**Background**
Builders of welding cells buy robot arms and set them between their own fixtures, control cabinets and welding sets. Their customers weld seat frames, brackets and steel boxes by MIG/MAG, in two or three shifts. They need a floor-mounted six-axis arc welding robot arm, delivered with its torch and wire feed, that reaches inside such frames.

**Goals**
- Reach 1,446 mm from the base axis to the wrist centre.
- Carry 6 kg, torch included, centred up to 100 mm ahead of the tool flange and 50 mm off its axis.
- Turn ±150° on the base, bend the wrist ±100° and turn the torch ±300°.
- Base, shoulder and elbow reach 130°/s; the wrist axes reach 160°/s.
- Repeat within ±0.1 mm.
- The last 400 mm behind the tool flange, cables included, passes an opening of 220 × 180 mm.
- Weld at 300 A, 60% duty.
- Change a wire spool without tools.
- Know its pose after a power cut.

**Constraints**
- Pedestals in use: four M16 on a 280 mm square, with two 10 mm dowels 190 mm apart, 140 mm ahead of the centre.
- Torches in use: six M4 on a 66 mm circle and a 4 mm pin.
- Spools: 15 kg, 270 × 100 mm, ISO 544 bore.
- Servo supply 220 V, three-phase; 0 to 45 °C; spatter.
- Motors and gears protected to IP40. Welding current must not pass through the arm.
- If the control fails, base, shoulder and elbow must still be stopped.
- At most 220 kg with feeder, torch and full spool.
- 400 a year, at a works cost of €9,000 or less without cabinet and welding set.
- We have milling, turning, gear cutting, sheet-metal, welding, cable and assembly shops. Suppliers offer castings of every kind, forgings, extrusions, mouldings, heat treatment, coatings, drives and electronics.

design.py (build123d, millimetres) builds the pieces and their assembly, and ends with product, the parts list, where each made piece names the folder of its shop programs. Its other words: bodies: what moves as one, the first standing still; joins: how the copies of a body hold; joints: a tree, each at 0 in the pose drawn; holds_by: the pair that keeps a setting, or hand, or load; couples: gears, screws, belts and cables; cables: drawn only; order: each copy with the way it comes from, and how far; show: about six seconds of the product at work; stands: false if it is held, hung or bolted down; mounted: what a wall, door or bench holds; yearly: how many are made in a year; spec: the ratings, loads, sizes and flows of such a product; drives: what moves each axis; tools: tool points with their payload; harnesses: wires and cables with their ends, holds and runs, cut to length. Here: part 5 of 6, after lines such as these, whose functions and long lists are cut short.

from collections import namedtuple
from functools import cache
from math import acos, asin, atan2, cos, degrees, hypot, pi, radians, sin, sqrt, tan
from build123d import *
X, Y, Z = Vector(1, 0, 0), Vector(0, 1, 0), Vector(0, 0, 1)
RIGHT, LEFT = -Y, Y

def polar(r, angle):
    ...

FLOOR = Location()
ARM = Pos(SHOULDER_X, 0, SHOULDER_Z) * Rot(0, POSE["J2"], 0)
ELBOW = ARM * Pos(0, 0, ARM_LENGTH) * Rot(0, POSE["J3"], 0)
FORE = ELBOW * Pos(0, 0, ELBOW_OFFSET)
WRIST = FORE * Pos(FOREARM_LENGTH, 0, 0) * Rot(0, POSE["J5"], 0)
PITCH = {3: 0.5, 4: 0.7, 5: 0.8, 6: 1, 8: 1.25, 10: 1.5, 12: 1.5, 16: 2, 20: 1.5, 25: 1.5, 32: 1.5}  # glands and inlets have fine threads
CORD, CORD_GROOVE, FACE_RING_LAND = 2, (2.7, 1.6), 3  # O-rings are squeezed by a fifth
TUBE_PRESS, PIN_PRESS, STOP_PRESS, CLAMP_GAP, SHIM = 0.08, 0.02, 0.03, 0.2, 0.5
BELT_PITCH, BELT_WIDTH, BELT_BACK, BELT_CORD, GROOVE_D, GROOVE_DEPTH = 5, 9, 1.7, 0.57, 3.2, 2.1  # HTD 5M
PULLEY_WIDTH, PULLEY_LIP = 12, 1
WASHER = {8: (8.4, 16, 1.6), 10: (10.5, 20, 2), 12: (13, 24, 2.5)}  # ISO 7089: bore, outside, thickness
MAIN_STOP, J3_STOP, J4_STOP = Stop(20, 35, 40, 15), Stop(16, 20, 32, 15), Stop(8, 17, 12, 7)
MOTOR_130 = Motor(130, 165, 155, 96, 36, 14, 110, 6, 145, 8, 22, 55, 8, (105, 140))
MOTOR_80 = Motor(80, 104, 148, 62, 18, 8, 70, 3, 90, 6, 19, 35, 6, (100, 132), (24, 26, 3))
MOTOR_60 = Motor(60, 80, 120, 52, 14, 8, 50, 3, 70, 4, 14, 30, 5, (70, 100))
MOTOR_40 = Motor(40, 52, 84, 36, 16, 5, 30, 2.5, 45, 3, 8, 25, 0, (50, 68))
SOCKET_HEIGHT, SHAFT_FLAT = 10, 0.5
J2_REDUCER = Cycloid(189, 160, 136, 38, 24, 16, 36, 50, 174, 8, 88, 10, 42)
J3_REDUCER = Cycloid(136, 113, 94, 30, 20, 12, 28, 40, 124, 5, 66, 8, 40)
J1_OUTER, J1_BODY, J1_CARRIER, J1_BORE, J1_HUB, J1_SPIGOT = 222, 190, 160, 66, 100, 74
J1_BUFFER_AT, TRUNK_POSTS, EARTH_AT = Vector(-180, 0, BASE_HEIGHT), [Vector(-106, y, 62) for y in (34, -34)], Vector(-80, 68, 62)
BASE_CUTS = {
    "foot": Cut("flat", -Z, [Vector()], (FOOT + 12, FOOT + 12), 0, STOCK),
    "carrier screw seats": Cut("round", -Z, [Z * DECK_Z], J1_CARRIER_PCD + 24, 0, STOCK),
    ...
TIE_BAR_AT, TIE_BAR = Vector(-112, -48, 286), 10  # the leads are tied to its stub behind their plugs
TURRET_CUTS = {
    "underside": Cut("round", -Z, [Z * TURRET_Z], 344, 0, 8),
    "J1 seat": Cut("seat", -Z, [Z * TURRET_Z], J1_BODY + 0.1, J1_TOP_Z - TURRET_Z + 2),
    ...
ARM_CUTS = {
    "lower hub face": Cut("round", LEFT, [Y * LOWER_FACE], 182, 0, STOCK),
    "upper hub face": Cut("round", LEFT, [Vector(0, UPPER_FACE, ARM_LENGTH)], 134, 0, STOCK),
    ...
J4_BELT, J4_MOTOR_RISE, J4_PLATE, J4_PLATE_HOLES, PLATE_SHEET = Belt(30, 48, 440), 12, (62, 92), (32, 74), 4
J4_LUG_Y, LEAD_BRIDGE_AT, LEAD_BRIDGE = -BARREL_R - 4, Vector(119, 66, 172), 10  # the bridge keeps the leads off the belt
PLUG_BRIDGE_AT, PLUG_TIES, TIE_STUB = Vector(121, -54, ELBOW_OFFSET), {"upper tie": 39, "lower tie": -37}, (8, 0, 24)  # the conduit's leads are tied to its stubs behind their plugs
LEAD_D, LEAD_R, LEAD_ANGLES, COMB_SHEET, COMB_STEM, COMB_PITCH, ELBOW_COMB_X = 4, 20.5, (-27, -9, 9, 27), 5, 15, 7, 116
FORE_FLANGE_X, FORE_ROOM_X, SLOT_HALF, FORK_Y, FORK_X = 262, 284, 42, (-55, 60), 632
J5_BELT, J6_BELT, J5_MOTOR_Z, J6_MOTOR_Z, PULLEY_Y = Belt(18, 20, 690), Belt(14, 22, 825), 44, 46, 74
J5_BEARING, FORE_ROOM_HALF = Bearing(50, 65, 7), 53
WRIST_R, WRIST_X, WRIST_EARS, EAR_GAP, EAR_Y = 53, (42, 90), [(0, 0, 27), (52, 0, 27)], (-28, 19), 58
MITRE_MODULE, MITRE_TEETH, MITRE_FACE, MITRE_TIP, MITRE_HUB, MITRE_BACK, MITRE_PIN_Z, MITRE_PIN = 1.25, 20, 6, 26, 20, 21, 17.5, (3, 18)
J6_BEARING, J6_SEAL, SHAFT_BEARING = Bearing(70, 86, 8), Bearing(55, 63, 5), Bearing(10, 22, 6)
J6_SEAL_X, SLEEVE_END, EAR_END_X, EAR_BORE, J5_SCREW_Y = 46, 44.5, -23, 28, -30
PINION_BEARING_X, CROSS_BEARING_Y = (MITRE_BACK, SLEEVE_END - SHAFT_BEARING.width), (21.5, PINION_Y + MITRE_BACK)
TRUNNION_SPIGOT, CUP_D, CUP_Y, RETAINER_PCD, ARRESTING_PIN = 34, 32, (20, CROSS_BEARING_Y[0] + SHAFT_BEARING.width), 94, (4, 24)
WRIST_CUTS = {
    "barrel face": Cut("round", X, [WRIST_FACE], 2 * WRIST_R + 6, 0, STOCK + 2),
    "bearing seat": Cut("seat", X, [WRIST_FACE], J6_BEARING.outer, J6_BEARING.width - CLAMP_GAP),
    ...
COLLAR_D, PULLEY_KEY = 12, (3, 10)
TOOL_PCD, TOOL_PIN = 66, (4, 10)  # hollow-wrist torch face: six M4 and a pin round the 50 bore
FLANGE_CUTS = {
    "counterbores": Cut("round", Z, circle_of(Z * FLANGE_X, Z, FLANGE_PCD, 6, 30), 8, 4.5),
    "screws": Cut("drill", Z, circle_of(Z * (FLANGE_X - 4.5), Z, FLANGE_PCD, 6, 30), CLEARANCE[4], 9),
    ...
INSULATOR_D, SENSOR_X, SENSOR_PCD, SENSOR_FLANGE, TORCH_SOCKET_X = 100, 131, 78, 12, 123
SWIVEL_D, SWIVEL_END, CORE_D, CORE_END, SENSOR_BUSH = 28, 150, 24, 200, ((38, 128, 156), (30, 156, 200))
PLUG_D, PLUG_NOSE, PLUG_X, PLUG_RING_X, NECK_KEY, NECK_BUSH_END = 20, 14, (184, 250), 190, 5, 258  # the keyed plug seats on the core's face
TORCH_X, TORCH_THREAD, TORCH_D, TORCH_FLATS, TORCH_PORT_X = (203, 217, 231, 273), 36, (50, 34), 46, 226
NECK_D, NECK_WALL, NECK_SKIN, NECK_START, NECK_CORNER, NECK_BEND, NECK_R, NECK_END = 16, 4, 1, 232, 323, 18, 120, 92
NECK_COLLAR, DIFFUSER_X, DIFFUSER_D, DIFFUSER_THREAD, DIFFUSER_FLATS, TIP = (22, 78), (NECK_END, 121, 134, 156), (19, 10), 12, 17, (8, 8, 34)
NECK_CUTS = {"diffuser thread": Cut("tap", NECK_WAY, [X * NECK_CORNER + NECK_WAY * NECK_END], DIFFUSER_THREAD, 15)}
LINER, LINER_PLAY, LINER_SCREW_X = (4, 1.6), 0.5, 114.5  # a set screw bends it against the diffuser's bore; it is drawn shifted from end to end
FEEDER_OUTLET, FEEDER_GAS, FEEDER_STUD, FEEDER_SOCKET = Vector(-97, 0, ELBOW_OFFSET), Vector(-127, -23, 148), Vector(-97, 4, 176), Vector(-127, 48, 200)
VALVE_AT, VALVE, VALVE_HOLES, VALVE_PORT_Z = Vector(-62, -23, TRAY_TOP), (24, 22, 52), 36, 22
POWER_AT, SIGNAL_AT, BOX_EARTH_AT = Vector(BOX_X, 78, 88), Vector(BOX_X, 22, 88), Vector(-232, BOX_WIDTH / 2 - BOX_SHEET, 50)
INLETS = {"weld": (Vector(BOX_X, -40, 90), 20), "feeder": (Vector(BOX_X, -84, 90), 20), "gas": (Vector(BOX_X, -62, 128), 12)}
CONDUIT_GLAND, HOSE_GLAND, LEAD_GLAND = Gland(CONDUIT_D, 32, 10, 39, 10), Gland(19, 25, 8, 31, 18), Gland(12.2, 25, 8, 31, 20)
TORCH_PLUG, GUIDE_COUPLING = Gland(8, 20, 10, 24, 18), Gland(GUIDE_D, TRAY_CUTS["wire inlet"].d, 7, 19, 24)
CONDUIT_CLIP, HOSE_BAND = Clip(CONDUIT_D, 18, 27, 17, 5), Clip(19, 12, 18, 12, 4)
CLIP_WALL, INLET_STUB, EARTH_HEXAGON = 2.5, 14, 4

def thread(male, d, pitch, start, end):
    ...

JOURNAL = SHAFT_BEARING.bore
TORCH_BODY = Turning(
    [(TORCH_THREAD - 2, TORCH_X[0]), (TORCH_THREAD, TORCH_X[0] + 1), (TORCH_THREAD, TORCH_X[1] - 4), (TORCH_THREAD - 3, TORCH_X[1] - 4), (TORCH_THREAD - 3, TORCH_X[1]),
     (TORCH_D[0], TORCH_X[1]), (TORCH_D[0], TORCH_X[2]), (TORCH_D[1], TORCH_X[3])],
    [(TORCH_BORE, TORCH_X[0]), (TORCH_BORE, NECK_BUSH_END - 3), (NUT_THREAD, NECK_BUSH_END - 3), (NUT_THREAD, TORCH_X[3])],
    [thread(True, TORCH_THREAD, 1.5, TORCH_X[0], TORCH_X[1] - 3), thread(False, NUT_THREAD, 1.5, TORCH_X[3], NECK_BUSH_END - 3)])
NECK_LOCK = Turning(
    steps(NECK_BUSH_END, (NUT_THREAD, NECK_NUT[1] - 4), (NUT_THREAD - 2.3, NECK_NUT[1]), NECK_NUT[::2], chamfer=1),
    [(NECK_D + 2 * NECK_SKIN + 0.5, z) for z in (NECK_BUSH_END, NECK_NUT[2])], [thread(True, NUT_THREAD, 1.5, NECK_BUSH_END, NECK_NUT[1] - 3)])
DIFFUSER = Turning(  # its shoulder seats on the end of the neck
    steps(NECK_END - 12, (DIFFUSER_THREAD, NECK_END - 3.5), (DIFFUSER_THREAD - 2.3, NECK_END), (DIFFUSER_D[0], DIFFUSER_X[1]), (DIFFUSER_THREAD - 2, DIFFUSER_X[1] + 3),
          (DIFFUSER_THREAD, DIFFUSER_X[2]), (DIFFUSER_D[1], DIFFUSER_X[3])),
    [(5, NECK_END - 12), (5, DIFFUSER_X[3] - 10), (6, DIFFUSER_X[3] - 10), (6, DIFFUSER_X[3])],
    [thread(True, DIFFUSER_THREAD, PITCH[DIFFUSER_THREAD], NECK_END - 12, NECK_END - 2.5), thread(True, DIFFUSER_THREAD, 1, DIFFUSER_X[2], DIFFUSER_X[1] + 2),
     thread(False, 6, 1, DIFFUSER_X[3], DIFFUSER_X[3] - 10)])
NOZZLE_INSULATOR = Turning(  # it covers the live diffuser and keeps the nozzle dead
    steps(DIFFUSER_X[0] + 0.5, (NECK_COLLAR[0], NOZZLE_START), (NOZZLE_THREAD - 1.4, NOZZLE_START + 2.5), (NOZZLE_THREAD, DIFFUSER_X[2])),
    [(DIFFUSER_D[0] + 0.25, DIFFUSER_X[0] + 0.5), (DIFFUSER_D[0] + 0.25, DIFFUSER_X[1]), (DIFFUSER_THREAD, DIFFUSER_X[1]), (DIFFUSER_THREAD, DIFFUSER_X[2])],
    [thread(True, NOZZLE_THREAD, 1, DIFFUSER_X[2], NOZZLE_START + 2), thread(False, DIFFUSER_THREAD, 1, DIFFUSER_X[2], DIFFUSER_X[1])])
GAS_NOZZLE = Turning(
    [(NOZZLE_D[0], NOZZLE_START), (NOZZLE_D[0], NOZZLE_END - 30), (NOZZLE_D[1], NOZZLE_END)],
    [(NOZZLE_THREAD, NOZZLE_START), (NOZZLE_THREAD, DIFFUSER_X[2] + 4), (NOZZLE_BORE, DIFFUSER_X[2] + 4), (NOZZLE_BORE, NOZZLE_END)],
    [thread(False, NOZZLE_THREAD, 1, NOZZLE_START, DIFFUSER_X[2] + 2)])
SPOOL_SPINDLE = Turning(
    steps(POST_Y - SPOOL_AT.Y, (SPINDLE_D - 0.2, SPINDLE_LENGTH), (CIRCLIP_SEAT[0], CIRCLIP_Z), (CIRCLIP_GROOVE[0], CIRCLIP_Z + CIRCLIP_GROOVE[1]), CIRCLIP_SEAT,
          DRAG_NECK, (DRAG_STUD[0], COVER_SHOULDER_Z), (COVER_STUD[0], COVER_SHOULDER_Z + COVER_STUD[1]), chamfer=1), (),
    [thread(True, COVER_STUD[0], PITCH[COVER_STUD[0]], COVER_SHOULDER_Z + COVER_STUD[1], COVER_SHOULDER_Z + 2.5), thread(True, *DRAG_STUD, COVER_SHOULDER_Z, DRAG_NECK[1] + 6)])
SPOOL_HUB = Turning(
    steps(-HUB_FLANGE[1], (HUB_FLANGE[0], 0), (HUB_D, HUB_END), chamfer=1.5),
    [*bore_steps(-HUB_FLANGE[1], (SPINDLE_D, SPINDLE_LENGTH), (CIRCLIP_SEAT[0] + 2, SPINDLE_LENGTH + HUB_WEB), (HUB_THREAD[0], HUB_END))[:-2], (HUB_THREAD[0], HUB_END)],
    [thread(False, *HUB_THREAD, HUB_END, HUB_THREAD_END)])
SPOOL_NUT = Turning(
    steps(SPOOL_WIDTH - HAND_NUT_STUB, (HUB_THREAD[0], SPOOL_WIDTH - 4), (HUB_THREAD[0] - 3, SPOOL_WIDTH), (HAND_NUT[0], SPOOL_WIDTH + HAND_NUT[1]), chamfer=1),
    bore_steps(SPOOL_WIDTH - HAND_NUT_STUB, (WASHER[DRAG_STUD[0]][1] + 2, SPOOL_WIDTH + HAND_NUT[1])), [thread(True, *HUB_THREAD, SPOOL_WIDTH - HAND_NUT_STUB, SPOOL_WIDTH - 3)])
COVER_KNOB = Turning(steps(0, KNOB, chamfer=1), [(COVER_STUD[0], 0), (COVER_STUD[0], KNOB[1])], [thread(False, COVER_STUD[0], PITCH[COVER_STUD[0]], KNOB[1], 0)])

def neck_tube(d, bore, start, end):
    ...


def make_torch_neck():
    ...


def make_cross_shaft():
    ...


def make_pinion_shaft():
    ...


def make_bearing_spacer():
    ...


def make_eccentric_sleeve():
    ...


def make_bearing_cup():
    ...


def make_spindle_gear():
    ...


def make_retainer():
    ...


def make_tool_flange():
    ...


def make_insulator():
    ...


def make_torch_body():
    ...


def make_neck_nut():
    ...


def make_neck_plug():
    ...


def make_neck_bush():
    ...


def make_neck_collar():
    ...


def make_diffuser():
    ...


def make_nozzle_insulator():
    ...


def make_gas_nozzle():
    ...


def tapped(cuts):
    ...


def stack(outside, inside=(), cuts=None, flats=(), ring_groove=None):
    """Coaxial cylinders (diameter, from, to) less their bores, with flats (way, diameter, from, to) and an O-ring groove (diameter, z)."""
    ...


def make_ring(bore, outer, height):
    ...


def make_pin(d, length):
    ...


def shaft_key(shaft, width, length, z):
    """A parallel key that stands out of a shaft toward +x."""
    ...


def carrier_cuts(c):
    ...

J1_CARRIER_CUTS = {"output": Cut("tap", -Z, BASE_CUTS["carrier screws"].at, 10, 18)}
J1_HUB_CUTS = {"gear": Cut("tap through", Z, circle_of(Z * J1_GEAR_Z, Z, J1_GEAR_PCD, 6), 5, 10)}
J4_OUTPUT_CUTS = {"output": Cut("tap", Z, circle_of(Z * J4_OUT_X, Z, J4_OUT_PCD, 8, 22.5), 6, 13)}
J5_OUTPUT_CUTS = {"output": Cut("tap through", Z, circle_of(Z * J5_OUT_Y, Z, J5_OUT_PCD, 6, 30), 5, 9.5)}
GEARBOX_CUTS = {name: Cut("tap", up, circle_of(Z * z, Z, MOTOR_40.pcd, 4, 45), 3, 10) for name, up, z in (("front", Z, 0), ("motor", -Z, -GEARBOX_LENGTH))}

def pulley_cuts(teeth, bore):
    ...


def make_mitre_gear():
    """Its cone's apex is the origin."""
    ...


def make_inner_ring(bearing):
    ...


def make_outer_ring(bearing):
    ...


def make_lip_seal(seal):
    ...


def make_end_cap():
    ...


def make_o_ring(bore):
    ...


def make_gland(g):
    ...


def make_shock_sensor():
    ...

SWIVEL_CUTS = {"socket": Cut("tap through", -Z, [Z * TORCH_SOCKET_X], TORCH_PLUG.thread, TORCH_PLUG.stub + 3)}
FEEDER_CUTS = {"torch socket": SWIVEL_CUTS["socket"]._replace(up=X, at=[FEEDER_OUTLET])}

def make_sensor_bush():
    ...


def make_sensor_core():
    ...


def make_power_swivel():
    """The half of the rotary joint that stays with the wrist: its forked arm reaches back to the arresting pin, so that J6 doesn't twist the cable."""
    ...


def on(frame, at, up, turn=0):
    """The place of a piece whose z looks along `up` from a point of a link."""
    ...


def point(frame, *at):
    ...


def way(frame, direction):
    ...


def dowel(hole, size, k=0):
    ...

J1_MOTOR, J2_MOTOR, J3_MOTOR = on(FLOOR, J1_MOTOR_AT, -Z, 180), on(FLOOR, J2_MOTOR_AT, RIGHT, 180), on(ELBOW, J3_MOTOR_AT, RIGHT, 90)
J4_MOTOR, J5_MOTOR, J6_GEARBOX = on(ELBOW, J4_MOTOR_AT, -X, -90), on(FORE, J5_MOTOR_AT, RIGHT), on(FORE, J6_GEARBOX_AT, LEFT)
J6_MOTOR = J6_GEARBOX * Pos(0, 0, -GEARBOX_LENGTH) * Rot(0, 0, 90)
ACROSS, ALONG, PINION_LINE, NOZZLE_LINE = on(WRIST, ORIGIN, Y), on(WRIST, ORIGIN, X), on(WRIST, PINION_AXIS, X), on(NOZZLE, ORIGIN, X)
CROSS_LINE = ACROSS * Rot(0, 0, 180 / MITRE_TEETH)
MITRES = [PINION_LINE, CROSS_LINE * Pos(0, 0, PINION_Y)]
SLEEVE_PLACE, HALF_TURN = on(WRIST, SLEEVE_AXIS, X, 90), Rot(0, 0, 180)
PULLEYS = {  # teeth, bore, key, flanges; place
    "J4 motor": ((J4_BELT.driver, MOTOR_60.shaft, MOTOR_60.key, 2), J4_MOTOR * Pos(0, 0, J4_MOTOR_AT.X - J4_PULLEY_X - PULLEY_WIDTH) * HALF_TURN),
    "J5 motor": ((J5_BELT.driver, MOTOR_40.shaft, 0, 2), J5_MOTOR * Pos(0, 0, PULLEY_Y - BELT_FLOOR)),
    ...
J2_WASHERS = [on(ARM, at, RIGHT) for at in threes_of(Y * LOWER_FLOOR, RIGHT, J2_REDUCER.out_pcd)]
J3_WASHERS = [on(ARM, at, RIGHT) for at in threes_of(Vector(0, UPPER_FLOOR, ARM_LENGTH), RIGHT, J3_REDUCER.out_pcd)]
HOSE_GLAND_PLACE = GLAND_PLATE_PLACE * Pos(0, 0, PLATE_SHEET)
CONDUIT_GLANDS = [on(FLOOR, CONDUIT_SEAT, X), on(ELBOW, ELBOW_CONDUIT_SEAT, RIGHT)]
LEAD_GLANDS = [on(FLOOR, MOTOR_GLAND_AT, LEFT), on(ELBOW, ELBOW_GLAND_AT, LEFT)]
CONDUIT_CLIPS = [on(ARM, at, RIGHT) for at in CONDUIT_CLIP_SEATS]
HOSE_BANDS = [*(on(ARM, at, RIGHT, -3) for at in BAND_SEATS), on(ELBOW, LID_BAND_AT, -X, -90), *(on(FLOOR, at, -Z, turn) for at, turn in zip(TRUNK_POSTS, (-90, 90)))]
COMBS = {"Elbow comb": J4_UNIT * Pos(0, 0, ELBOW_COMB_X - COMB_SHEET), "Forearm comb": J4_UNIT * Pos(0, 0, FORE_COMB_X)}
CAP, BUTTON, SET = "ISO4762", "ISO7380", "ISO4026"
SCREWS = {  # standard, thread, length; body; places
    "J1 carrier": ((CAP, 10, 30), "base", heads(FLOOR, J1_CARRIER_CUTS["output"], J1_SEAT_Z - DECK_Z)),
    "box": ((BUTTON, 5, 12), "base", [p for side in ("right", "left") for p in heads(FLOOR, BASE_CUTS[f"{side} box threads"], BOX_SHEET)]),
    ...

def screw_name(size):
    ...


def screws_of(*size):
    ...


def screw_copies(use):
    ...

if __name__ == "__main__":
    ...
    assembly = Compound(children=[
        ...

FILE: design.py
        ACROSS * Pos(0, 0, FORK_Y[1]) * make_inner_ring(J5_BEARING),  # J5 bearing inner ring-1
        ACROSS * Pos(0, 0, FORK_Y[1]) * make_outer_ring(J5_BEARING),  # J5 bearing outer ring-1
        CROSS_LINE * make_cross_shaft(),  # Cross shaft-1
        PINION_LINE * make_pinion_shaft(),  # Pinion shaft-1
        PINION_LINE * make_bearing_spacer(),  # Bearing spacer-1
        *[place * make_mitre_gear() for place in MITRES],  # Mitre gear
        *[on(place, Vector(-MITRE_PIN[1] / 2, 0, MITRE_PIN_Z), X) * make_pin(*MITRE_PIN) for place in MITRES],  # Mitre pin
        PULLEYS["J6"][1] * HALF_TURN * shaft_key(JOURNAL, *PULLEY_KEY, PULLEY_WIDTH / 2),  # Pulley key-1
        SLEEVE_PLACE * make_eccentric_sleeve(),  # Eccentric sleeve-1
        SLEEVE_PLACE * Pos(0, 0, SLEEVE_END) * make_ring(20, EAR_BORE - 0.1, SHIM),  # Sleeve shim-1
        ACROSS * make_bearing_cup(),  # Bearing cup-1
        ACROSS * Pos(0, 0, CROSS_BEARING_Y[1] + SHAFT_BEARING.width) * make_ring(16, SHAFT_BEARING.outer - 0.1, SHIM),  # Trunnion shim-1
        *[line * Pos(0, 0, z) * make_inner_ring(SHAFT_BEARING) for line, seats in ((PINION_LINE, PINION_BEARING_X), (ACROSS, CROSS_BEARING_Y)) for z in seats],  # Shaft bearing inner ring
        *[line * Pos(0, 0, z) * make_outer_ring(SHAFT_BEARING) for line, seats in ((PINION_LINE, PINION_BEARING_X), (ACROSS, CROSS_BEARING_Y)) for z in seats],  # Shaft bearing outer ring
        SLEEVE_PLACE * Pos(0, 0, EAR_END_X) * make_end_cap(),  # End cap-1
        ALONG * Pos(0, 0, J6_SEAL_X + J6_SEAL.width) * Rot(180, 0, 0) * make_lip_seal(J6_SEAL),  # J6 lip seal-1
        ALONG * make_spindle_gear(),  # Spindle gear-1
        ALONG * Pos(0, 0, WRIST_X[1] - J6_BEARING.width) * make_inner_ring(J6_BEARING),  # J6 bearing inner ring-1
        ALONG * Pos(0, 0, WRIST_X[1] - J6_BEARING.width) * make_outer_ring(J6_BEARING),  # J6 bearing outer ring-1
        ALONG * make_retainer(),  # Retainer-1
        ALONG * make_tool_flange(),  # Tool flange-1
        ALONG * dowel(FLANGE_CUTS["pin hole"], TOOL_PIN),  # Tool pin-1
        ALONG * make_insulator(),  # Torch insulator-1
        ALONG * make_shock_sensor(),  # Shock sensor-1
        ALONG * make_sensor_bush(),  # Sensor bush-1
        ALONG * make_sensor_core(),  # Sensor core-1
        ALONG * make_power_swivel(),  # Power swivel-1
        WRIST * dowel(WRIST_CUTS["arresting pin"], ARRESTING_PIN),  # Arresting pin-1
        *[place * make_gland(TORCH_PLUG) for place in (on(WRIST, X * TORCH_SOCKET_X, -X), on(ELBOW, FEEDER_OUTLET, X))],  # Torch plug
        ALONG * make_torch_body(),  # Torch body-1
        ALONG * make_neck_plug(),  # Neck plug-1
        ALONG * Pos(0, 0, PLUG_RING_X) * make_o_ring(PLUG_NOSE - 3),  # Neck O-ring-1
        ALONG * make_neck_bush(),  # Neck bush-1
        ALONG * make_neck_nut(),  # Neck nut-1
        WRIST * make_torch_neck(),  # Torch neck-1
        WRIST * neck_tube(NECK_D + 2 * NECK_SKIN, NECK_D, NECK_BUSH_END, NECK_COLLAR[1]),  # Neck sleeve-1
        NOZZLE_LINE * make_neck_collar(),  # Neck collar-1
        NOZZLE_LINE * make_diffuser(),  # Diffuser-1
        NOZZLE_LINE * Pos(0, 0, DIFFUSER_X[3]) * stack([(6, -TIP[1], 0), (TIP[0], 0, TIP[2])], [(1.4, -TIP[1], TIP[2])]),  # Contact tip-1

        Pos(way(NOZZLE_LINE, -X) * LINER_PLAY) * WRIST * neck_tube(*LINER, TORCH_SOCKET_X + TORCH_PLUG.stub, DIFFUSER_X[3] - TIP[1]),  # Neck liner-1
        NOZZLE_LINE * make_nozzle_insulator(),  # Nozzle insulator-1
        NOZZLE_LINE * make_gas_nozzle(),  # Gas nozzle-1
        *screws_of(CAP, 3, 8),  # Cap screw M3x8
        *screws_of(CAP, 3, 12),  # Cap screw M3x12
        *screws_of(CAP, 4, 12),  # Cap screw M4x12
        *screws_of(CAP, 4, 16),  # Cap screw M4x16
        *screws_of(CAP, 4, 20),  # Cap screw M4x20
        *screws_of(CAP, 5, 16),  # Cap screw M5x16 with thread lock
        *screws_of(CAP, 5, 20),  # Cap screw M5x20
        *screws_of(CAP, 5, 25),  # Cap screw M5x25
        *screws_of(CAP, 5, 30),  # Cap screw M5x30
        *screws_of(CAP, 6, 8),  # Cap screw M6x8
        *screws_of(CAP, 6, 20),  # Cap screw M6x20 with thread lock
        *screws_of(CAP, 6, 30),  # Cap screw M6x30
        *screws_of(CAP, 6, 60),  # Cap screw M6x60
        *screws_of(CAP, 8, 20),  # Cap screw M8x20
        *screws_of(CAP, 8, 25),  # Cap screw M8x25 with thread lock
        *screws_of(CAP, 8, 30),  # Cap screw M8x30
        *screws_of(CAP, 8, 35),  # Cap screw M8x35
        *screws_of(CAP, 8, 40),  # Cap screw M8x40
        *screws_of(CAP, 10, 30),  # Cap screw M10x30
        *screws_of(CAP, 10, 35),  # Cap screw M10x35
        *screws_of(BUTTON, 4, 6),  # Button screw M4x6
        *screws_of(BUTTON, 4, 10),  # Button screw M4x10
        *screws_of(BUTTON, 5, 12),  # Button screw M5x12
        *screws_of(SET, 3, 6),  # Set screw M3x6
        *screws_of(SET, 4, 4),  # Set screw M4x4 with thread lock
        *screws_of(SET, 4, 12),  # Set screw M4x12 with thread lock
        *screws_of(SET, 5, 6),  # Set screw M5x6 with thread lock
        *screws_of(SET, 6, 6),  # Set screw M6x6 with thread lock
        *screws_of(SET, 8, 8),  # Set screw M8x8 with thread lock
    ])


# ---- Wiring
# Rails, all from the cabinet, whose stop button drops the drives' contactors and the brake relays:
#   motors     3 x 220 V from six servo drives, 5.2, 9.5, 5.2, 3.3, 1.1 and 1.1 A, three times that at peak   Panel socket-1
#   brakes     24 V, 3 A, one relay output each                                                              Panel socket-1
#   encoders   5 V, 60 mA and RS-485 from each drive; 3.6 V from the board's cells when that is off          Panel socket-2
#   feeder     24 V, 3.3 A, with its encoder, the gas valve (24 V, 0.2 A) and the shock sensor's stop input   Feeder socket-1
#   welding    300 A at 60% duty from the welding set, 232 A without end                                     Weld socket-1

SERVOS = {  # copy, frame size, place, power plug, encoder plug, way of the leads, wire, amps. The four motors outside the castings have sealed plugs
    1: ("Motor 80-1", MOTOR_80, J1_MOTOR, "M17 6", "M12 8", X, "AWG18 silicone", 5.2),
    2: ("Motor 130-1", MOTOR_130, J2_MOTOR, "M17 6", "M12 8", X, "AWG16 silicone", 9.5),
    3: ("Motor 80-2", MOTOR_80, J3_MOTOR, "M17 6", "M12 8", X, "AWG18 silicone", 5.2),
    4: ("Motor 60-1", MOTOR_60, J4_MOTOR, "M17 6", "M12 8", Y, "AWG20 silicone", 3.3),
    5: ("Motor 40-1", MOTOR_40, J5_MOTOR, "Micro-Fit 2x3", "DF11 8", X - Z * 0.6, "AWG24 PTFE", 1.1),
    6: ("Motor 40-2", MOTOR_40, J6_MOTOR, "Micro-Fit 2x3", "DF11 8", -Y, "AWG24 PTFE", 1.1),
}
POWER_CORES = {"U": "red", "V": "white", "W": "black", "PE": "green-yellow", "BRAKE+": "brown", "BRAKE-": "blue"}
ENCODER_CORES = {"5V": "red", "GND": "black", "SD+": "blue", "SD-": "violet", "BAT": "orange", "BAT GND": "grey", "SCREEN": "green"}
SERVO_CABLES = {"motor": "6x0.14 robot cable 300 V", "encoder": "3x2x0.08 screened robot cable with drain wire"}
PlugPair = namedtuple("PlugPair", "plug kind axes harness in_turret in_elbow")
PLUG_PAIRS = {  # the conduit's harness unplugs at both ends, and each of its plugs passes the bore of a conduit gland
    "J3 power": PlugPair("Mini-Fit 2x3", "motor", (3,), "Elbow", (-32, -128, 296), (101, 14, 29)),
    "J4 power": PlugPair("Mini-Fit 2x3", "motor", (4,), "Elbow", (-32, -128, 270), (117, 14, 29)),
    "J3 and J4 encoders": PlugPair("Micro-Fit 2x7", "encoder", (3, 4), "Elbow", (-32, -112, 296), (111, 14, 41)),
    "wrist power": PlugPair("Micro-Fit 2x6", "motor", (5, 6), "Wrist power", (-32, -98, 283), (110, 2, -28)),
    "wrist encoders": PlugPair("Micro-Fit 2x7", "encoder", (5, 6), "Wrist encoders", (-32, -112, 270), (110, 2, -39)),
}
FEEDER_CORES = {  # end and pin, wire, amps
    "FEED+": ("feeder.1", "AWG20 PTFE red", 3.3), "FEED-": ("feeder.2", "AWG20 PTFE black", 3.3), "TACHO_5V": ("feeder.3", "AWG24 PTFE orange", 0.05),
    "TACHO": ("feeder.4", "AWG24 PTFE white", 0.01), "TACHO_0V": ("feeder.5", "AWG24 PTFE grey", 0.05), "VALVE+": ("valve.1", "AWG24 PTFE brown", 0.2),
    "VALVE-": ("valve.2", "AWG24 PTFE blue", 0.2), "SHOCK+": ("feeder.7", "AWG24 PTFE yellow", 0.02), "SHOCK-": ("feeder.8", "AWG24 PTFE violet", 0.02),
}


def encoder_net(axis, core):
    return {"GND": "GND", "BAT GND": "GND", "BAT": f"BAT{(axis + 1) // 2}", "SCREEN": "SCREEN"}.get(core, f"E{axis}_{core}")


def end(copy, by, frame, at, out, **more):
    return {"on": copy, "by": by, "at": point(frame, at), "out": way(frame, out), **{word: way(frame, v) if isinstance(v, Vector) else v for word, v in more.items()}}


def contacts(copy, at, columns, count, pitch):
    """The crimp contacts behind a panel socket."""
    back, rows = at + X * INLET_STUB, count // columns
    pins = {str(k + 1): back + Vector(0, k % columns - (columns - 1) / 2, (rows - 1) / 2 - k // columns) * pitch for k in range(count)}
    return end(copy, "ferrule", FLOOR, back, X, pins=pins)  # turned contacts that latch into the insert


def motor_ends(axis):
    copy, m, place, *plugs, leads, _, _ = SERVOS[axis]
    more = {"row": Z, "keyed": "numbered sleeves"} | ({"exit": leads} if leads != X else {})
    return {f"{kind}{axis}": end(copy, plug, place, Vector(m.frame / 2 + SOCKET_HEIGHT, 0, -z), X, **more) for kind, plug, z in zip(("motor", "encoder"), plugs, m.sockets)}


def pair_ends(room, side, names=PLUG_PAIRS, mates=None):
    """One half of the plug pairs in the turret's cable box or behind the belt lid; side -1 is the half nearer the base."""
    ends = {}
    for name in names:
        pair = PLUG_PAIRS[name]
        frame, at, out, row = (FLOOR, pair.in_turret, X, Z) if room == "turret" else (FORE, pair.in_elbow, Y, X)
        ends[f"{room} {name}"] = {"by": pair.plug, "at": point(frame, *at), "out": way(frame, out * side), "row": way(frame, row), "body": room, "keyed": "numbered sleeves",
                                  "mates": f"{mates or ('Base' if room == 'turret' else pair.harness)}.{room} {name}"}
    return ends


def pins_at(station, kind, axis):
    """The end that an axis's motor or encoder leads have at a station of their way, and their first pin there."""
    count = len(POWER_CORES if kind == "motor" else ENCODER_CORES)
    if station == "box":
        return ("power", count * (axis - 1) + 1) if kind == "motor" else (f"board{axis}", 1)
    if station == "servo":
        return f"{kind}{axis}", 1
    return next((f"{station} {name}", count * pair.axes.index(axis) + 1) for name, pair in PLUG_PAIRS.items() if pair.kind == kind and axis in pair.axes)


def power_cores(axis):
    amps = SERVOS[axis][-1]
    return [(f"M{axis}_{core}" if core != "PE" else core, colour, load) for (core, colour), load in zip(POWER_CORES.items(), (amps, amps, amps, 0, 0.5, 0.5))]


def motor_wires(axis, *stations):
    (a, i), (b, j) = (pins_at(station, "motor", axis) for station in stations)
    return [[net, f"{a}.{i + k}", f"{b}.{j + k}", f"{SERVOS[axis][-2] if k < 4 else 'AWG26 PTFE'} {colour}", amps] for k, (net, colour, amps) in enumerate(power_cores(axis))]


def servo_cable(kind, axis, *stations):
    (a, i), (b, j) = (pins_at(station, kind, axis) for station in stations)
    cores = power_cores(axis) if kind == "motor" else [(encoder_net(axis, core), colour, 0.06) for core, colour in ENCODER_CORES.items()]
    return {"kind": SERVO_CABLES[kind], "d": LEAD_D, "from": a, "to": b, "cores": [[net, str(i + k), str(j + k), *core] for k, (net, *core) in enumerate(cores)]}


def in_clip(copy, place, clip):
    return {"by": copy, "at": point(place, -clip.reach, 0, clip.height), "along": way(place, Y), "after": copy}


def in_gland(copy, place, gland, **more):
    return {"by": copy, "at": point(place, 0, 0, gland.length / 2), "along": way(place, Z), **more}


def breakout(frame, at, along):
    return {"at": point(frame, *at), "along": way(frame, along)}


def led(frame, *points):
    return [point(frame, *at) for at in points]


def covered(cover, *via):
    return {"via": list(via), "cover": cover}


BANDS = {f"band{k}": in_clip(f"Hose band-{k}", place, HOSE_BAND) for k, place in enumerate(HOSE_BANDS, 1)}
WELD_WIRE, WELD_STRANDS, WELD_AMPS = "16 mm2 silicone black", (1, 2, 3), 232
GAS_HOSE = {"kind": "PTFE hose 6x4", "d": 6}  # the welding leads beside it run at up to 105 C
BASE_HARNESS = {  # its leads in the base let the connector box stand 80 off; a loop under the deck shares the twist of J1
    "name": "Base", "after": screw_copies("J2 motor")[0],
    "ends": {
        "power": contacts("Panel socket-1", POWER_AT, 4, 40, 6),
        "socket earth": end("Panel socket-1", "screw", FLOOR, POWER_AT + Vector(INLET_STUB, 0, -36), X, pitch=14, row=Y),
        "earth": end("Earth stud-1", "ring M5", FLOOR, EARTH_AT - Z * EARTH_HEXAGON, -X, row=-Z),
        "box earth": end("Earth stud-2", "ring M5", FLOOR, BOX_EARTH_AT + RIGHT * EARTH_HEXAGON, Z, row=RIGHT),
        **{f"board{axis}": {"board": "Battery board-1", "ref": f"J{axis}", "keyed": "numbered sleeves"} for axis in SERVOS},
        **motor_ends(1), **motor_ends(2), **pair_ends("turret", -1, mates="Conduit"),
    },
    "holds": {
        "box": breakout(FLOOR, (-165, 22, 54), X),
        "base": BANDS["band5"],
        "turret": breakout(FLOOR, (10, 0, 262), Z),
        "shoulder gland": in_gland("Lead gland-1", LEAD_GLANDS[0], LEAD_GLAND, after="Lead gland-1"),
        "tie bar": {"tie": "Turret-1"} | breakout(FLOOR, TIE_BAR_AT + Vector(12, -15, 0), RIGHT),
    },
    "runs": [
        covered("ties", "power", 215, point(FLOOR, -225, 75, 125), "box"),
        ["socket earth", 215, "box"],
        ["box earth", 190, "box"],
        ["earth", 100, "box"],
        *([f"board{axis}", 180 + 20 * (axis % 2), "box"] for axis in SERVOS),
        ["box", 60, "base"],
        covered("sleeve", "base", 570, *led(FLOOR, (-55, 36, 40), (-15, 88, 28), (50, 94, 22), (94, 50, 20), (58, 14, 24), (14, 12, 72), (10, 10, 200)), "turret"),
        covered("braid", "turret", 170, *led(FLOOR, (-5, -18, 300), (-45, -14, 296)), "shoulder gland"),
        covered("sleeve", "shoulder gland", 240, *led(FLOOR, (-78, 112, 278), (-130, 130, 282), (-158, 112, 312)), "motor1"),
        ["shoulder gland", 235, *led(FLOOR, (-82, 120, 300), (-125, 135, 320), (-140, 114, 352)), "encoder1"],
        covered("sleeve", "shoulder gland", 275, *led(FLOOR, (-62, 130, 302), (-60, 145, 405)), "motor2"),
        ["shoulder gland", 300, *led(FLOOR, (-64, 140, 305), (-45, 162, 405)), "encoder2"],
        covered("braid", "turret", 190, *led(FLOOR, (-5, -30, 312), (-60, -36, 308)), "tie bar"),
        *(["tie bar", length, f"turret {name}"] for name, length in zip(PLUG_PAIRS, (105, 105, 95, 85, 95))),
    ],
    "wires": [
        *(wire for axis in SERVOS for wire in motor_wires(axis, "box", "servo" if axis < 3 else "turret")),
        *(["PE", f"socket earth.{k}", f"{stud}.1", "AWG14 flex green-yellow"] for k, stud in enumerate(("earth", "box earth"), 1)),
    ],
    "cables": [servo_cable("encoder", axis, "box", "servo" if axis < 3 else "turret") for axis in SERVOS],
}
CONDUIT_HARNESS = {  # made on the bench; it is drawn through the lower arm, and its plugs are fed through the two glands and joined with the turret cover and the belt lid off
    "name": "Conduit", "after": "Conduit gland-2",
    "ends": pair_ends("turret", 1) | pair_ends("elbow", -1),
    "holds": {
        "lower gland": in_gland("Conduit gland-1", CONDUIT_GLANDS[0], CONDUIT_GLAND),
        "upper clip": in_clip("Conduit clip-2", CONDUIT_CLIPS[1], CONDUIT_CLIP),  # the lower clip only guides the conduit, which slides in it
        "upper gland": in_gland("Conduit gland-2", CONDUIT_GLANDS[1], CONDUIT_GLAND),
        **{name: {"tie": "Elbow housing-1"} | breakout(ELBOW, PLUG_BRIDGE_AT + Vector(-9.5, 15, z), Y) for name, z in PLUG_TIES.items()},
    },
    "runs": [
        *([f"turret {name}", 90, "lower gland"] for name in PLUG_PAIRS),
        covered("conduit 20", "lower gland", 850, *led(FLOOR, (115, -140, 302), (155, -175, 347), (168, -180, 400), (155, -145, 452)),
                *led(ARM, (-21, -106, 96), (-14, -98, 290)), "upper clip",
                375, *led(ELBOW, (-22, -118, -20), (8, -148, 38), (52, -170, 82), (108, -178, 118)), "upper gland"),
        ["upper gland", 122, "upper tie"],
        ["upper gland", 105, "lower tie"],
        *(["upper tie" if pair.harness == "Elbow" else "lower tie", length, f"elbow {name}"] for (name, pair), length in zip(PLUG_PAIRS.items(), (48, 48, 47, 38, 35))),
    ],
    "wires": [wire for axis in (3, 4, 5, 6) for wire in motor_wires(axis, "turret", "elbow")],
    "cables": [servo_cable("encoder", axis, "turret", "elbow") for axis in (3, 4, 5, 6)],
}
ELBOW_HARNESS = {
    "name": "Elbow", "after": screw_copies("J4 output")[0],
    "ends": pair_ends("elbow", 1, [name for name, pair in PLUG_PAIRS.items() if pair.harness == "Elbow"], "Conduit") | motor_ends(3) | motor_ends(4),
    "holds": {
        "bridge": {"tie": "Elbow housing-1"} | breakout(ELBOW, LEAD_BRIDGE_AT + Vector(-10.5, 15, 0), Y),
        "elbow gland": in_gland("Lead gland-2", LEAD_GLANDS[1], LEAD_GLAND, after="Lead gland-2"),
    },
    "runs": [
        *([f"elbow {name}", 65, "bridge"] for name, pair in PLUG_PAIRS.items() if pair.harness == "Elbow"),
        covered("braid", "bridge", 93, "elbow gland"),
        covered("sleeve", "elbow gland", 235, *led(ELBOW, (90, 222, 162), (35, 205, 165), (5, 150, 150)), "motor3"),
        ["elbow gland", 215, *led(ELBOW, (85, 222, 150), (20, 190, 135)), "encoder3"],
        covered("sleeve", "elbow gland", 240, *led(ELBOW, (135, 236, 180), (205, 232, 215)), "motor4"),
        ["elbow gland", 250, *led(ELBOW, (145, 232, 178), (238, 205, 215)), "encoder4"],
    ],
    "wires": [wire for axis in (3, 4) for wire in motor_wires(axis, "elbow", "servo")],
    "cables": [servo_cable("encoder", axis, "elbow", "servo") for axis in (3, 4)],
}
J4_TWIST_LENGTH = 338
WRIST_LEADS = {  # slot of the combs; length and way from the plug pair to the first comb, and from the second to the motor
    "motor6": (0, (85, (106, 32, -28), (94, 30, -14)), (190, (456, 24, 2), (462, 10, 19), (450, -14, 18), (420, -22, 4))),
    "motor5": (1, (95, (106, 38, -24), (94, 36, -7)), (88, (464, 22, 4), (478, 4, 26))),
    "encoder6": (2, (120, (108, 40, -34), (94, 50, -12), (94, 30, 2)), (205, (466, 16, 12), (474, -4, 22), (455, -28, 14), (410, -38, 0))),
    "encoder5": (3, (135, (108, 42, -32), (98, 56, -4), (92, 36, 10)), (60, (466, 14, 22))),
}


def wrist_harness(name):
    """Two jacketed cables from one plug pair through J4."""
    pair, holds, runs = PLUG_PAIRS[name], {}, []
    motors = {f"{pair.kind}{axis}": motor_ends(axis)[f"{pair.kind}{axis}"] for axis in pair.axes}
    for lead in motors:
        slot, (rear, *before), (front, *beyond) = WRIST_LEADS[lead]
        slots = {f"{comb} {lead}": {"by": f"{comb}-1"} | breakout(place, (*polar(LEAD_R, LEAD_ANGLES[slot]), COMB_SHEET / 2), Z) for comb, place in COMBS.items()}
        first, second = slots
        holds |= slots
        runs.append([f"elbow {name}", rear, *led(FORE, *before), first, J4_TWIST_LENGTH, second, front, *led(FORE, *beyond), lead])
    return {"name": pair.harness, "after": screw_copies("J4 output")[0], "ends": pair_ends("elbow", 1, [name], "Conduit") | motors, "holds": holds, "runs": runs,
            "cables": [servo_cable(pair.kind, axis, "elbow", "servo") for axis in pair.axes]}


SIGNALS = [*((encoder_net(axis, core), colour) for axis in SERVOS for core, colour in list(ENCODER_CORES.items())[:4]), *[("SCREEN", ENCODER_CORES["SCREEN"])] * 2]
SIGNAL_HARNESS = {  # the board joins the screens to the box at its four screws, and passes them on to the cabinet's cable
    "name": "Signal link", "after": "Gas inlet nut-1",
    "ends": {"signal": contacts("Panel socket-2", SIGNAL_AT, 4, 40, 6), "board": {"board": "Battery board-1", "ref": "J7"}},
    "runs": [covered("twisted", "board", 100, "signal")],
    "wires": [[net, f"board.{k}", f"signal.{k}", f"AWG26 {colour}", 0.06] for k, (net, colour) in enumerate(SIGNALS, 1)],
}
WELD_HARNESS = {
    "name": "Weld", "after": "Gas valve-1",
    "ends": {
        "weld": end("Weld socket-1", "screw", FLOOR, INLETS["weld"][0] + X * INLET_STUB, X, pitch=6, row=Y),
        "control": contacts("Feeder socket-1", INLETS["feeder"][0], 3, 9, 4),
        "gas": end("Gas inlet-1", "fitting", FLOOR, INLETS["gas"][0] + X * INLET_STUB, X),
        "stud": end("Wire feeder-1", "screw", ELBOW, FEEDER_STUD, X, pitch=8, row=Y),
        "feeder": end("Wire feeder-1", "Micro-Fit 2x4", ELBOW, FEEDER_SOCKET, X, row=Y),
        "valve": end("Gas valve-1", "Micro-Fit 2", ELBOW, VALVE_AT + Vector(VALVE[0] / 2, 0, 44), X, row=Y),
        "valve inlet": end("Gas valve-1", "fitting", ELBOW, VALVE_AT + Vector(VALVE[0] / 2 + 1, 0, VALVE_PORT_Z), X),
    },
    "holds": {
        "box": breakout(FLOOR, (-150, -20, 52), X),
        "gland": in_gland("Hose gland-1", HOSE_GLAND_PLACE, HOSE_GLAND),
        **{name: band for name, band in BANDS.items() if name != "band5"},
        "tray": breakout(ELBOW, (16, -22, 176), X),
    },
    "runs": [
        ["weld", 215, point(FLOOR, -215, 5, 112), "box"],
        covered("ties", "control", 235, point(FLOOR, -215, -80, 120), "box"),
        ["gas", 235, "box"],
        ["box", 45, "band6"],
        covered("sleeve", "band6", 800, *led(FLOOR, (-55, -36, 40), (-15, -88, 28), (50, -94, 22), (94, -50, 20), (50, -14, 24), (0, -12, 72), (-10, -10, 220),
                                             (-45, -30, 268), (-120, -30, 262), (-172, -55, 245)), "gland"),
        covered("sleeve", "gland", 632, *led(FLOOR, (-150, -180, 245), (-80, -188, 258), (-10, -182, 292), (50, -175, 352), (84, -172, 424), (64, -166, 505)), "band1", 118.5, "band2", 132, "band3",
                520, *led(ELBOW, (-68, -142, -46), (-95, -142, 44), (-99, -145, 119), (-80, -145, 173), (-38, -137, 198), (15, -118, 187), (62, -90, 160)), "band4", 82, "tray"),
        ["tray", 120, "stud"],
        covered("ties", "tray", 165, "feeder"),
        ["tray", 70, "valve"],
        ["tray", 80, "valve inlet"],
    ],
    "wires": [
        *(["WELD", f"weld.{k}", f"stud.{k}", WELD_WIRE, WELD_AMPS / len(WELD_STRANDS)] for k in WELD_STRANDS),
        *([net, f"control.{k}", *core] for k, (net, core) in enumerate(FEEDER_CORES.items(), 1)),
    ],
    "cables": [GAS_HOSE | {"from": "gas", "to": "valve inlet"}],
}
TORCH_HARNESS = {  # three leads, the shock sensor's pair and a hose in which the gas flows round the wire liner, between two central plugs that unscrew
    "name": "Torch", "after": "Torch plug-2",
    "ends": {"feeder": end("Wire feeder-1", "mould", ELBOW, FEEDER_OUTLET + X * TORCH_PLUG.length, X, pitch=2, drawn="Torch plug-2"),
             "torch": end("Power swivel-1", "mould", WRIST, X * (TORCH_SOCKET_X - TORCH_PLUG.length), -X, pitch=2, drawn="Torch plug-1")},
    "runs": [covered("spiral", "feeder", 900, *led(FORE, (20, 0, 0), (126, 0, 0), (290, 0, 0), (510, 0, 0), (610, 0, 22), (680, -4, 12)), point(WRIST, 60, 0, 0), "torch")],
    "wires": [
        *(["WELD", f"feeder.{k}", f"torch.{k}", WELD_WIRE, WELD_AMPS / len(WELD_STRANDS)] for k in WELD_STRANDS),
        *([net, f"feeder.{k}", f"torch.{k}", *FEEDER_CORES[net][1:]] for k, net in enumerate(("SHOCK+", "SHOCK-"), 4)),
    ],
    "cables": [{"kind": "PTFE hose 8x6 with wire liner", "d": 8, "from": "feeder", "to": "torch"}],
}
GAS_HARNESS = {
    "name": "Gas link", "after": "Gas valve-1",
    "ends": {"valve": end("Gas valve-1", "fitting", ELBOW, VALVE_AT + Vector(-VALVE[0] / 2 - 1, 0, VALVE_PORT_Z), -X), "block": end("Wire feeder-1", "fitting", ELBOW, FEEDER_GAS, X)},
    "runs": [["valve", 53, "block"]],
    "cables": [GAS_HOSE | {"from": "valve", "to": "block"}],
}


# ---- Pieces, bodies and order of assembly

WHITE, BLACK, GREY, STEEL, DARK, ALU, ANODISED = "#dedcde paint", "#141414 paint", "#cfcfd1 paint", "steel", "blackened steel", "aluminium", "anodised aluminium"
IRON, A356, AL6061, AL5052, DC01, S235, C45, CRMO = "cast iron", "aluminium A356", "aluminium 6061-T6", "aluminium 5052-H32", "steel DC01", "mild steel S235", "steel C45", "alloy steel 42CrMo4"
ACETAL = "acetal (POM)"
MADE = {  # material, finish, threads that meet another made piece
    "Base": (IRON, BLACK), "Connector box": (DC01, BLACK), "Right box side": (DC01, BLACK), "Left box side": (DC01, BLACK),
    "Battery hatch": (DC01, BLACK), "Bottom plate": (DC01, BLACK), "Battery board": ("FR4", "green"), "J1 cable tube": (C45, STEEL),
    "Centre gear": (CRMO, STEEL), "J1 pinion": (CRMO, STEEL), "Turret": ("ductile iron", WHITE), "Turret cover": (AL5052, WHITE),
    "Gland plate": (S235, BLACK), "Zero block": (S235, WHITE), "Spool post": (S235, BLACK), "Guide post": (AL6061, BLACK),
    "Spool spindle": (C45, "zinc steel", SPOOL_SPINDLE.threads), "Spool hub": (ACETAL, "black plastic", SPOOL_HUB.threads), "Hand nut": (ACETAL, "black plastic", SPOOL_NUT.threads),
    "Drag ring": ("phenolic laminate", "black plastic"), "Drag washer": (S235, "zinc steel"), "Drag spring": ("spring steel", STEEL), "Cover seat": (S235, "zinc steel"),
    "Spool cover": ("PC", "clear"), "Cover knob": (AL6061, ALU, COVER_KNOB.threads), "Lower arm": (A356, WHITE), "Centring ring": (C45, STEEL),
    "Elbow housing": (A356, WHITE), "Elbow cover": (A356, WHITE), "Belt lid": (S235, WHITE), "Feeder stand": (AL6061, ALU),
    "Feeder tray": (S235, "zinc steel"), "Feeder hood": (AL5052, GREY), "J4 tension plate": (S235, DARK), "J4 pulley": (AL6061, ALU),
    "J4 cable tube": (AL6061, ALU), "Forearm": (A356, WHITE), "Right cover": (A356, WHITE), "Left cover": (A356, WHITE),
    "Motor guard": (AL5052, ANODISED), "Torch tube": (AL6061, ANODISED), "Tube bush": ("phenolic laminate", "black plastic"),
    "Lid bush": ("phenolic laminate", "black plastic"), **dict.fromkeys(("Elbow comb", "Forearm comb"), (ACETAL, "black plastic")),
    "J5 tension plate": (S235, DARK), "J6 tension plate": (S235, DARK), "Wrist body": (A356, WHITE), "Trunnion": (C45, STEEL),
    "Cross shaft": (CRMO, STEEL), "Pinion shaft": (CRMO, STEEL), "Bearing spacer": (C45, STEEL), "Spindle gear": (CRMO, STEEL),
    "Eccentric sleeve": (C45, STEEL), "Bearing cup": (AL6061, ALU), "Retainer": (C45, WHITE), "Tool flange": (C45, DARK), "Torch insulator": ("phenolic laminate", "black plastic"),
    "Torch body": (AL6061, ALU, TORCH_BODY.threads), "Neck nut": (C45, DARK, NECK_LOCK.threads), "Torch neck": ("copper", "copper", tapped(NECK_CUTS)),
    "Neck plug": ("brass C360", "brass"), "Neck bush": ("phenolic laminate", "black plastic"), "Neck collar": ("PTFE", "black plastic"),
    "Diffuser": ("brass C360", "nickel", DIFFUSER.threads), "Gas nozzle": ("copper", "nickel", GAS_NOZZLE.threads),
}


def bought(name, finish, material, grams, threads=()):
    return {"bought": name, "finish": finish, "material": material, "grams": grams, "threads": list(threads)}


def unit(name, parts):
    """The fixed and moving parts of one bought unit: finish, grams and tapped holes of each."""
    return {piece: bought(name, finish, "steel", grams, tapped(cuts[0]) if cuts else ()) for piece, (finish, grams, *cuts) in parts.items()}


def servo(m, rating, brake, case_grams, rotor_grams):
    name = f"AC servo motor {rating} 3000 rpm 220 V, frame {m.frame}, with 17-bit multi-turn encoder and 24 V brake {brake} N m"
    return unit(name, {f"Motor {m.frame}": (BLACK, case_grams), f"Rotor {m.frame}": (STEEL, rotor_grams)})


def screw_in(name, finish, material, grams, d, length):
    return bought(name, finish, material, grams, [thread(True, d, PITCH[d], 0, -length)])


BOUGHT = {
    **servo(MOTOR_130, "2000 W 6.4 N m", 12, 6800, 2200), **servo(MOTOR_80, "1000 W 3.3 N m", 4, 2900, 900),
    **servo(MOTOR_60, "600 W 1.91 N m", 2, 1550, 450), **servo(MOTOR_40, "100 W 0.32 N m", 0.35, 480, 120),
    **unit("hollow cycloidal reducer 50C, 32.5:1, 490 N m, with main bearings and seal",
           {"J1 reducer case": (DARK, 5600), "J1 reducer carrier": (STEEL, 8200, J1_CARRIER_CUTS), "J1 reducer input": (STEEL, 800, J1_HUB_CUTS)}),
    **unit("cycloidal reducer 80N, 121:1, 784 N m, with main bearings and seal",
           {"J2 reducer case": (BLACK, 3200), "J2 reducer carrier": (DARK, 5700, carrier_cuts(J2_REDUCER)), "J2 reducer input": (STEEL, 400)}),
    **unit("cycloidal reducer 30N, 121:1, 300 N m, with main bearings and seal",
           {"J3 reducer case": (WHITE, 1400), "J3 reducer carrier": (DARK, 2400, carrier_cuts(J3_REDUCER)), "J3 reducer input": (STEEL, 230)}),
    **unit("hollow strain wave reducer size 40, 50:1, with crossed-roller bearing and seals",
           {"J4 reducer case": (STEEL, 2300), "J4 flexspline": (STEEL, 1500, J4_OUTPUT_CUTS), "J4 wave generator": (STEEL, 800)}),
    **unit("strain wave reducer size 17, 80:1, with crossed-roller bearing and seals",
           {"J5 reducer case": (DARK, 330), "J5 flexspline": (STEEL, 200, J5_OUTPUT_CUTS), "J5 wave generator": (STEEL, 80)}),
    **unit("planetary gearbox frame 40, 7:1, with clamp hub", {"J6 gearbox case": (ALU, 200, GEARBOX_CUTS), "J6 gearbox sun": (STEEL, 40), "J6 gearbox shaft": (STEEL, 40)}),
    **unit("sealed ball bearing 6810-2RS C3, 50 x 65 x 7", {"J5 bearing inner ring": (DARK, 22), "J5 bearing outer ring": (DARK, 30)}),
    **unit("sealed crossed-roller bearing 7008, 70 x 86 x 8", {"J6 bearing inner ring": (STEEL, 45), "J6 bearing outer ring": (STEEL, 55)}),
    **unit("sealed ball bearing 6900-2RS C3, 10 x 22 x 6", {"Shaft bearing inner ring": (STEEL, 3), "Shaft bearing outer ring": (STEEL, 7)}),
    **{f"{name} pulley": bought(f"timing pulley HTD 5M, {teeth} teeth, bore {bore}{' with keyway' * bool(key)}, {('one flange', 'two flanges')[flanges - 1]}", STEEL, "steel", round(teeth**2 / 7), tapped(pulley_cuts(teeth, bore)))
       for name, ((teeth, bore, key, flanges), _) in PULLEYS.items()},
    **{f"{axis} belt": bought(f"toothed belt HTD {belt.length}-5M-{BELT_WIDTH}", "black rubber", "rubber", round(belt.length / 28)) for axis, belt in (("J4", J4_BELT), ("J5", J5_BELT), ("J6", J6_BELT))},
    "Mitre gear": bought(f"case-hardened, lapped mitre gear, module {MITRE_MODULE}, {MITRE_TEETH} teeth, soft hub", STEEL, "steel", 24),
    "Mitre pin": {"bought": "ISO2338 3x18"}, "Pulley key": bought("parallel key DIN 6885 A 3 x 3 x 10", STEEL, "steel", 0.7),
    "Sleeve shim": bought("shim DIN 988 20 x 28, 0.3 to 0.7 as measured", STEEL, "steel", 1.2), "Trunnion shim": bought("shim DIN 988 16 x 22, 0.3 to 0.7 as measured", STEEL, "steel", 0.7),
    **{f"{name} O-ring": {"bought": f"ORING {bore}x{CORD}"} for name, bore in
       (("J1", J1_BODY - 3), ("J2", J2_REDUCER.body - 3), ("J3", J3_REDUCER.body - 3), ("Carrier", BASE_CUTS["carrier groove"].d),
        ("Motor 80", TURRET_CUTS["J1 motor groove"].d), ("Motor 130", TURRET_CUTS["J2 motor groove"].d), ("Neck", PLUG_NOSE - 3), ("Hub", ARM_CUTS["J2 hub groove"].d))},
    "J1 lip seal": bought("FKM shaft seal 62 x 80 x 8", "black rubber", "rubber FKM", 30),
    "J6 lip seal": bought("NBR shaft seal 55 x 63 x 5", "black rubber", "rubber NBR", 7),
    "End cap": bought("NBR sealing cap 28 x 5", "black rubber", "rubber NBR", 3),
    **{piece: bought(f"polyurethane buffer {stop.pin} x {stop.sleeve} x {stop.height}, 90 Shore A", "black rubber", "rubber", grams)
       for piece, stop, grams in (("Stop buffer", MAIN_STOP, 17), ("J3 buffer", J3_STOP, 11), ("J4 buffer", J4_STOP, 0.5))},
    **{piece: bought(f"hardened dowel pin ISO 8734, {stop.pin} x {stop.depth + stop.height}", STEEL, "steel", grams)
       for piece, stop, grams in (("Buffer pin", MAIN_STOP, 121), ("J3 buffer pin", J3_STOP, 54), ("Stop pin", J4_STOP, 9))},
    "Arresting pin": {"bought": "ISO2338 4x24"}, "Drag nut": {"bought": "ISO7040 M12"},
    "Circlip": {"bought": "circlip DIN 471 20 x 1.2", "material": "spring steel", "finish": DARK, "flexible": True},
    **{f"Washer M{d}": {"bought": f"ISO7089 M{d}"} for d in WASHER},  # 300 HV, under screws of class 12.9
    "Earth stud": screw_in("earthing stud M5 with toothed flange and lock nut", "brass", "brass", 5, 5, 8),
    "Guide coupling": screw_in("collet coupling M12 for wire guide 11, with thumb screw and insulating liner", "nickel", "brass", 35, GUIDE_COUPLING.thread, GUIDE_COUPLING.stub),
    "Earth nut": {"bought": "CLINCH M5"}, "Stop sleeve": bought("steel spacer 5.3 x 9 x 5", STEEL, "steel", 2),
    "Grease nipple": screw_in("grease nipple M8", "zinc steel", "steel", 6, 8, 6),
    "Conduit gland": screw_in("conduit fitting NW20, M32", "black plastic", "PA6", 22, CONDUIT_GLAND.thread, CONDUIT_GLAND.stub),
    "Hose gland": screw_in("cable gland M25", "black plastic", "PA6", 14, HOSE_GLAND.thread, HOSE_GLAND.stub),
    "Lead gland": screw_in("split cable gland M25", "black plastic", "PA6", 16, LEAD_GLAND.thread, LEAD_GLAND.stub),
    "Conduit clip": bought("conduit clip NW20", "black plastic", "PA6", 9), "Hose band": bought("cable clamp 19", "white plastic", "PA6", 4),
    "Panel socket": bought("heavy-duty bulkhead socket size 16B, 40 crimp contacts and a first-make earth, 500 V 16 A, coded", "grey paint", ALU, 240),
    "Weld socket": screw_in("insulated welding socket 35-50, 400 A, with keyed collar", "black plastic", "brass", 90, INLETS["weld"][1], INLET_STUB),
    "Feeder socket": screw_in("panel socket M23, 12 poles, with keyed collar", "nickel", "brass", 55, INLETS["feeder"][1], INLET_STUB),
    "Gas inlet": screw_in("bulkhead push-in fitting 6 mm", "brass", "brass", 35, INLETS["gas"][1], INLET_STUB),
    **{piece: bought(f"lock nut M{d} x 1.5", "nickel", "brass", d // 3, [thread(False, d, PITCH[d], 4, 0)]) for piece, d in (("Socket nut", 20), ("Gas inlet nut", 12))},
    "Board spacer": {"bought": "STANDOFF M3x8"}, "Clinch nut": {"bought": "CLINCH M4"}, "Tool pin": {"bought": "ISO2338 4x10"},
    "Wire spool": bought("spool D270 with 15 kg of welding wire", "#2a2a2a plastic", "steel", 15600),

    "Wire feeder": bought("four-roll wire feeder 24 V 80 W with encoder, 0.8 to 1.6 mm, 25 m/min, insulated", GREY, ALU, 3200, tapped(FEEDER_CUTS)),
    "Gas valve": bought("solenoid gas valve 24 V 5 W", "zinc steel", "brass", 140),
    **{piece: bought("through-arm torch shock sensor, normally closed, with insulated core and endless rotary joint for 350 A, gas and signal", *words) for piece, words in {
        "Shock sensor": (ALU, ALU, 800, [thread(False, TORCH_THREAD, 1.5, TORCH_X[1], CORE_END)]), "Sensor bush": ("black plastic", "PPS-GF40", 40),
        "Sensor core": ("brass", "brass", 155), "Power swivel": ("black plastic", "PPS-GF40", 130, tapped(SWIVEL_CUTS))}.items()},
    "Torch plug": screw_in("insulated central torch plug M20 with captive nut, 350 A", "black plastic", "brass", 60, TORCH_PLUG.thread, TORCH_PLUG.stub),
    "Neck sleeve": bought("silicone-glass insulating sleeve 16 x 1, 250 C", "black rubber", "silicone", 10),
    "Nozzle insulator": bought("nozzle insulator for 350 A torches, ceramic", "#d5d5d8 plastic", "ceramic", 14, NOZZLE_INSULATOR.threads),
    "Neck liner": bought("steel spiral liner 1.6 x 4 for 1.0 to 1.2 mm wire", STEEL, "spring steel", 26) | {"flexible": True},
    "Contact tip": screw_in("contact tip M6 for 1.2 mm wire", "copper", "copper", 16, 6, TIP[1]),
    **{screw_name(size): {"bought": f"{size[0]} M{size[1]}x{size[2]}", "finish": "zinc steel" if size[1] > 5 else DARK} for size, _, _ in SCREWS.values()},
}


def copies(names):
    """Copies from a list of names; one without a number is the first."""
    return [name if name.rpartition("-")[2].isdigit() or name[0] == "@" else f"{name}-1" for name in names.split(", ")]


def every(piece, count):
    return ", ".join(f"{piece}-{k + 1}" for k in range(count))


HUB_WASHERS = {"J2": every("Washer M10", len(J2_WASHERS)), "J3": every("Washer M8", len(J3_WASHERS))}
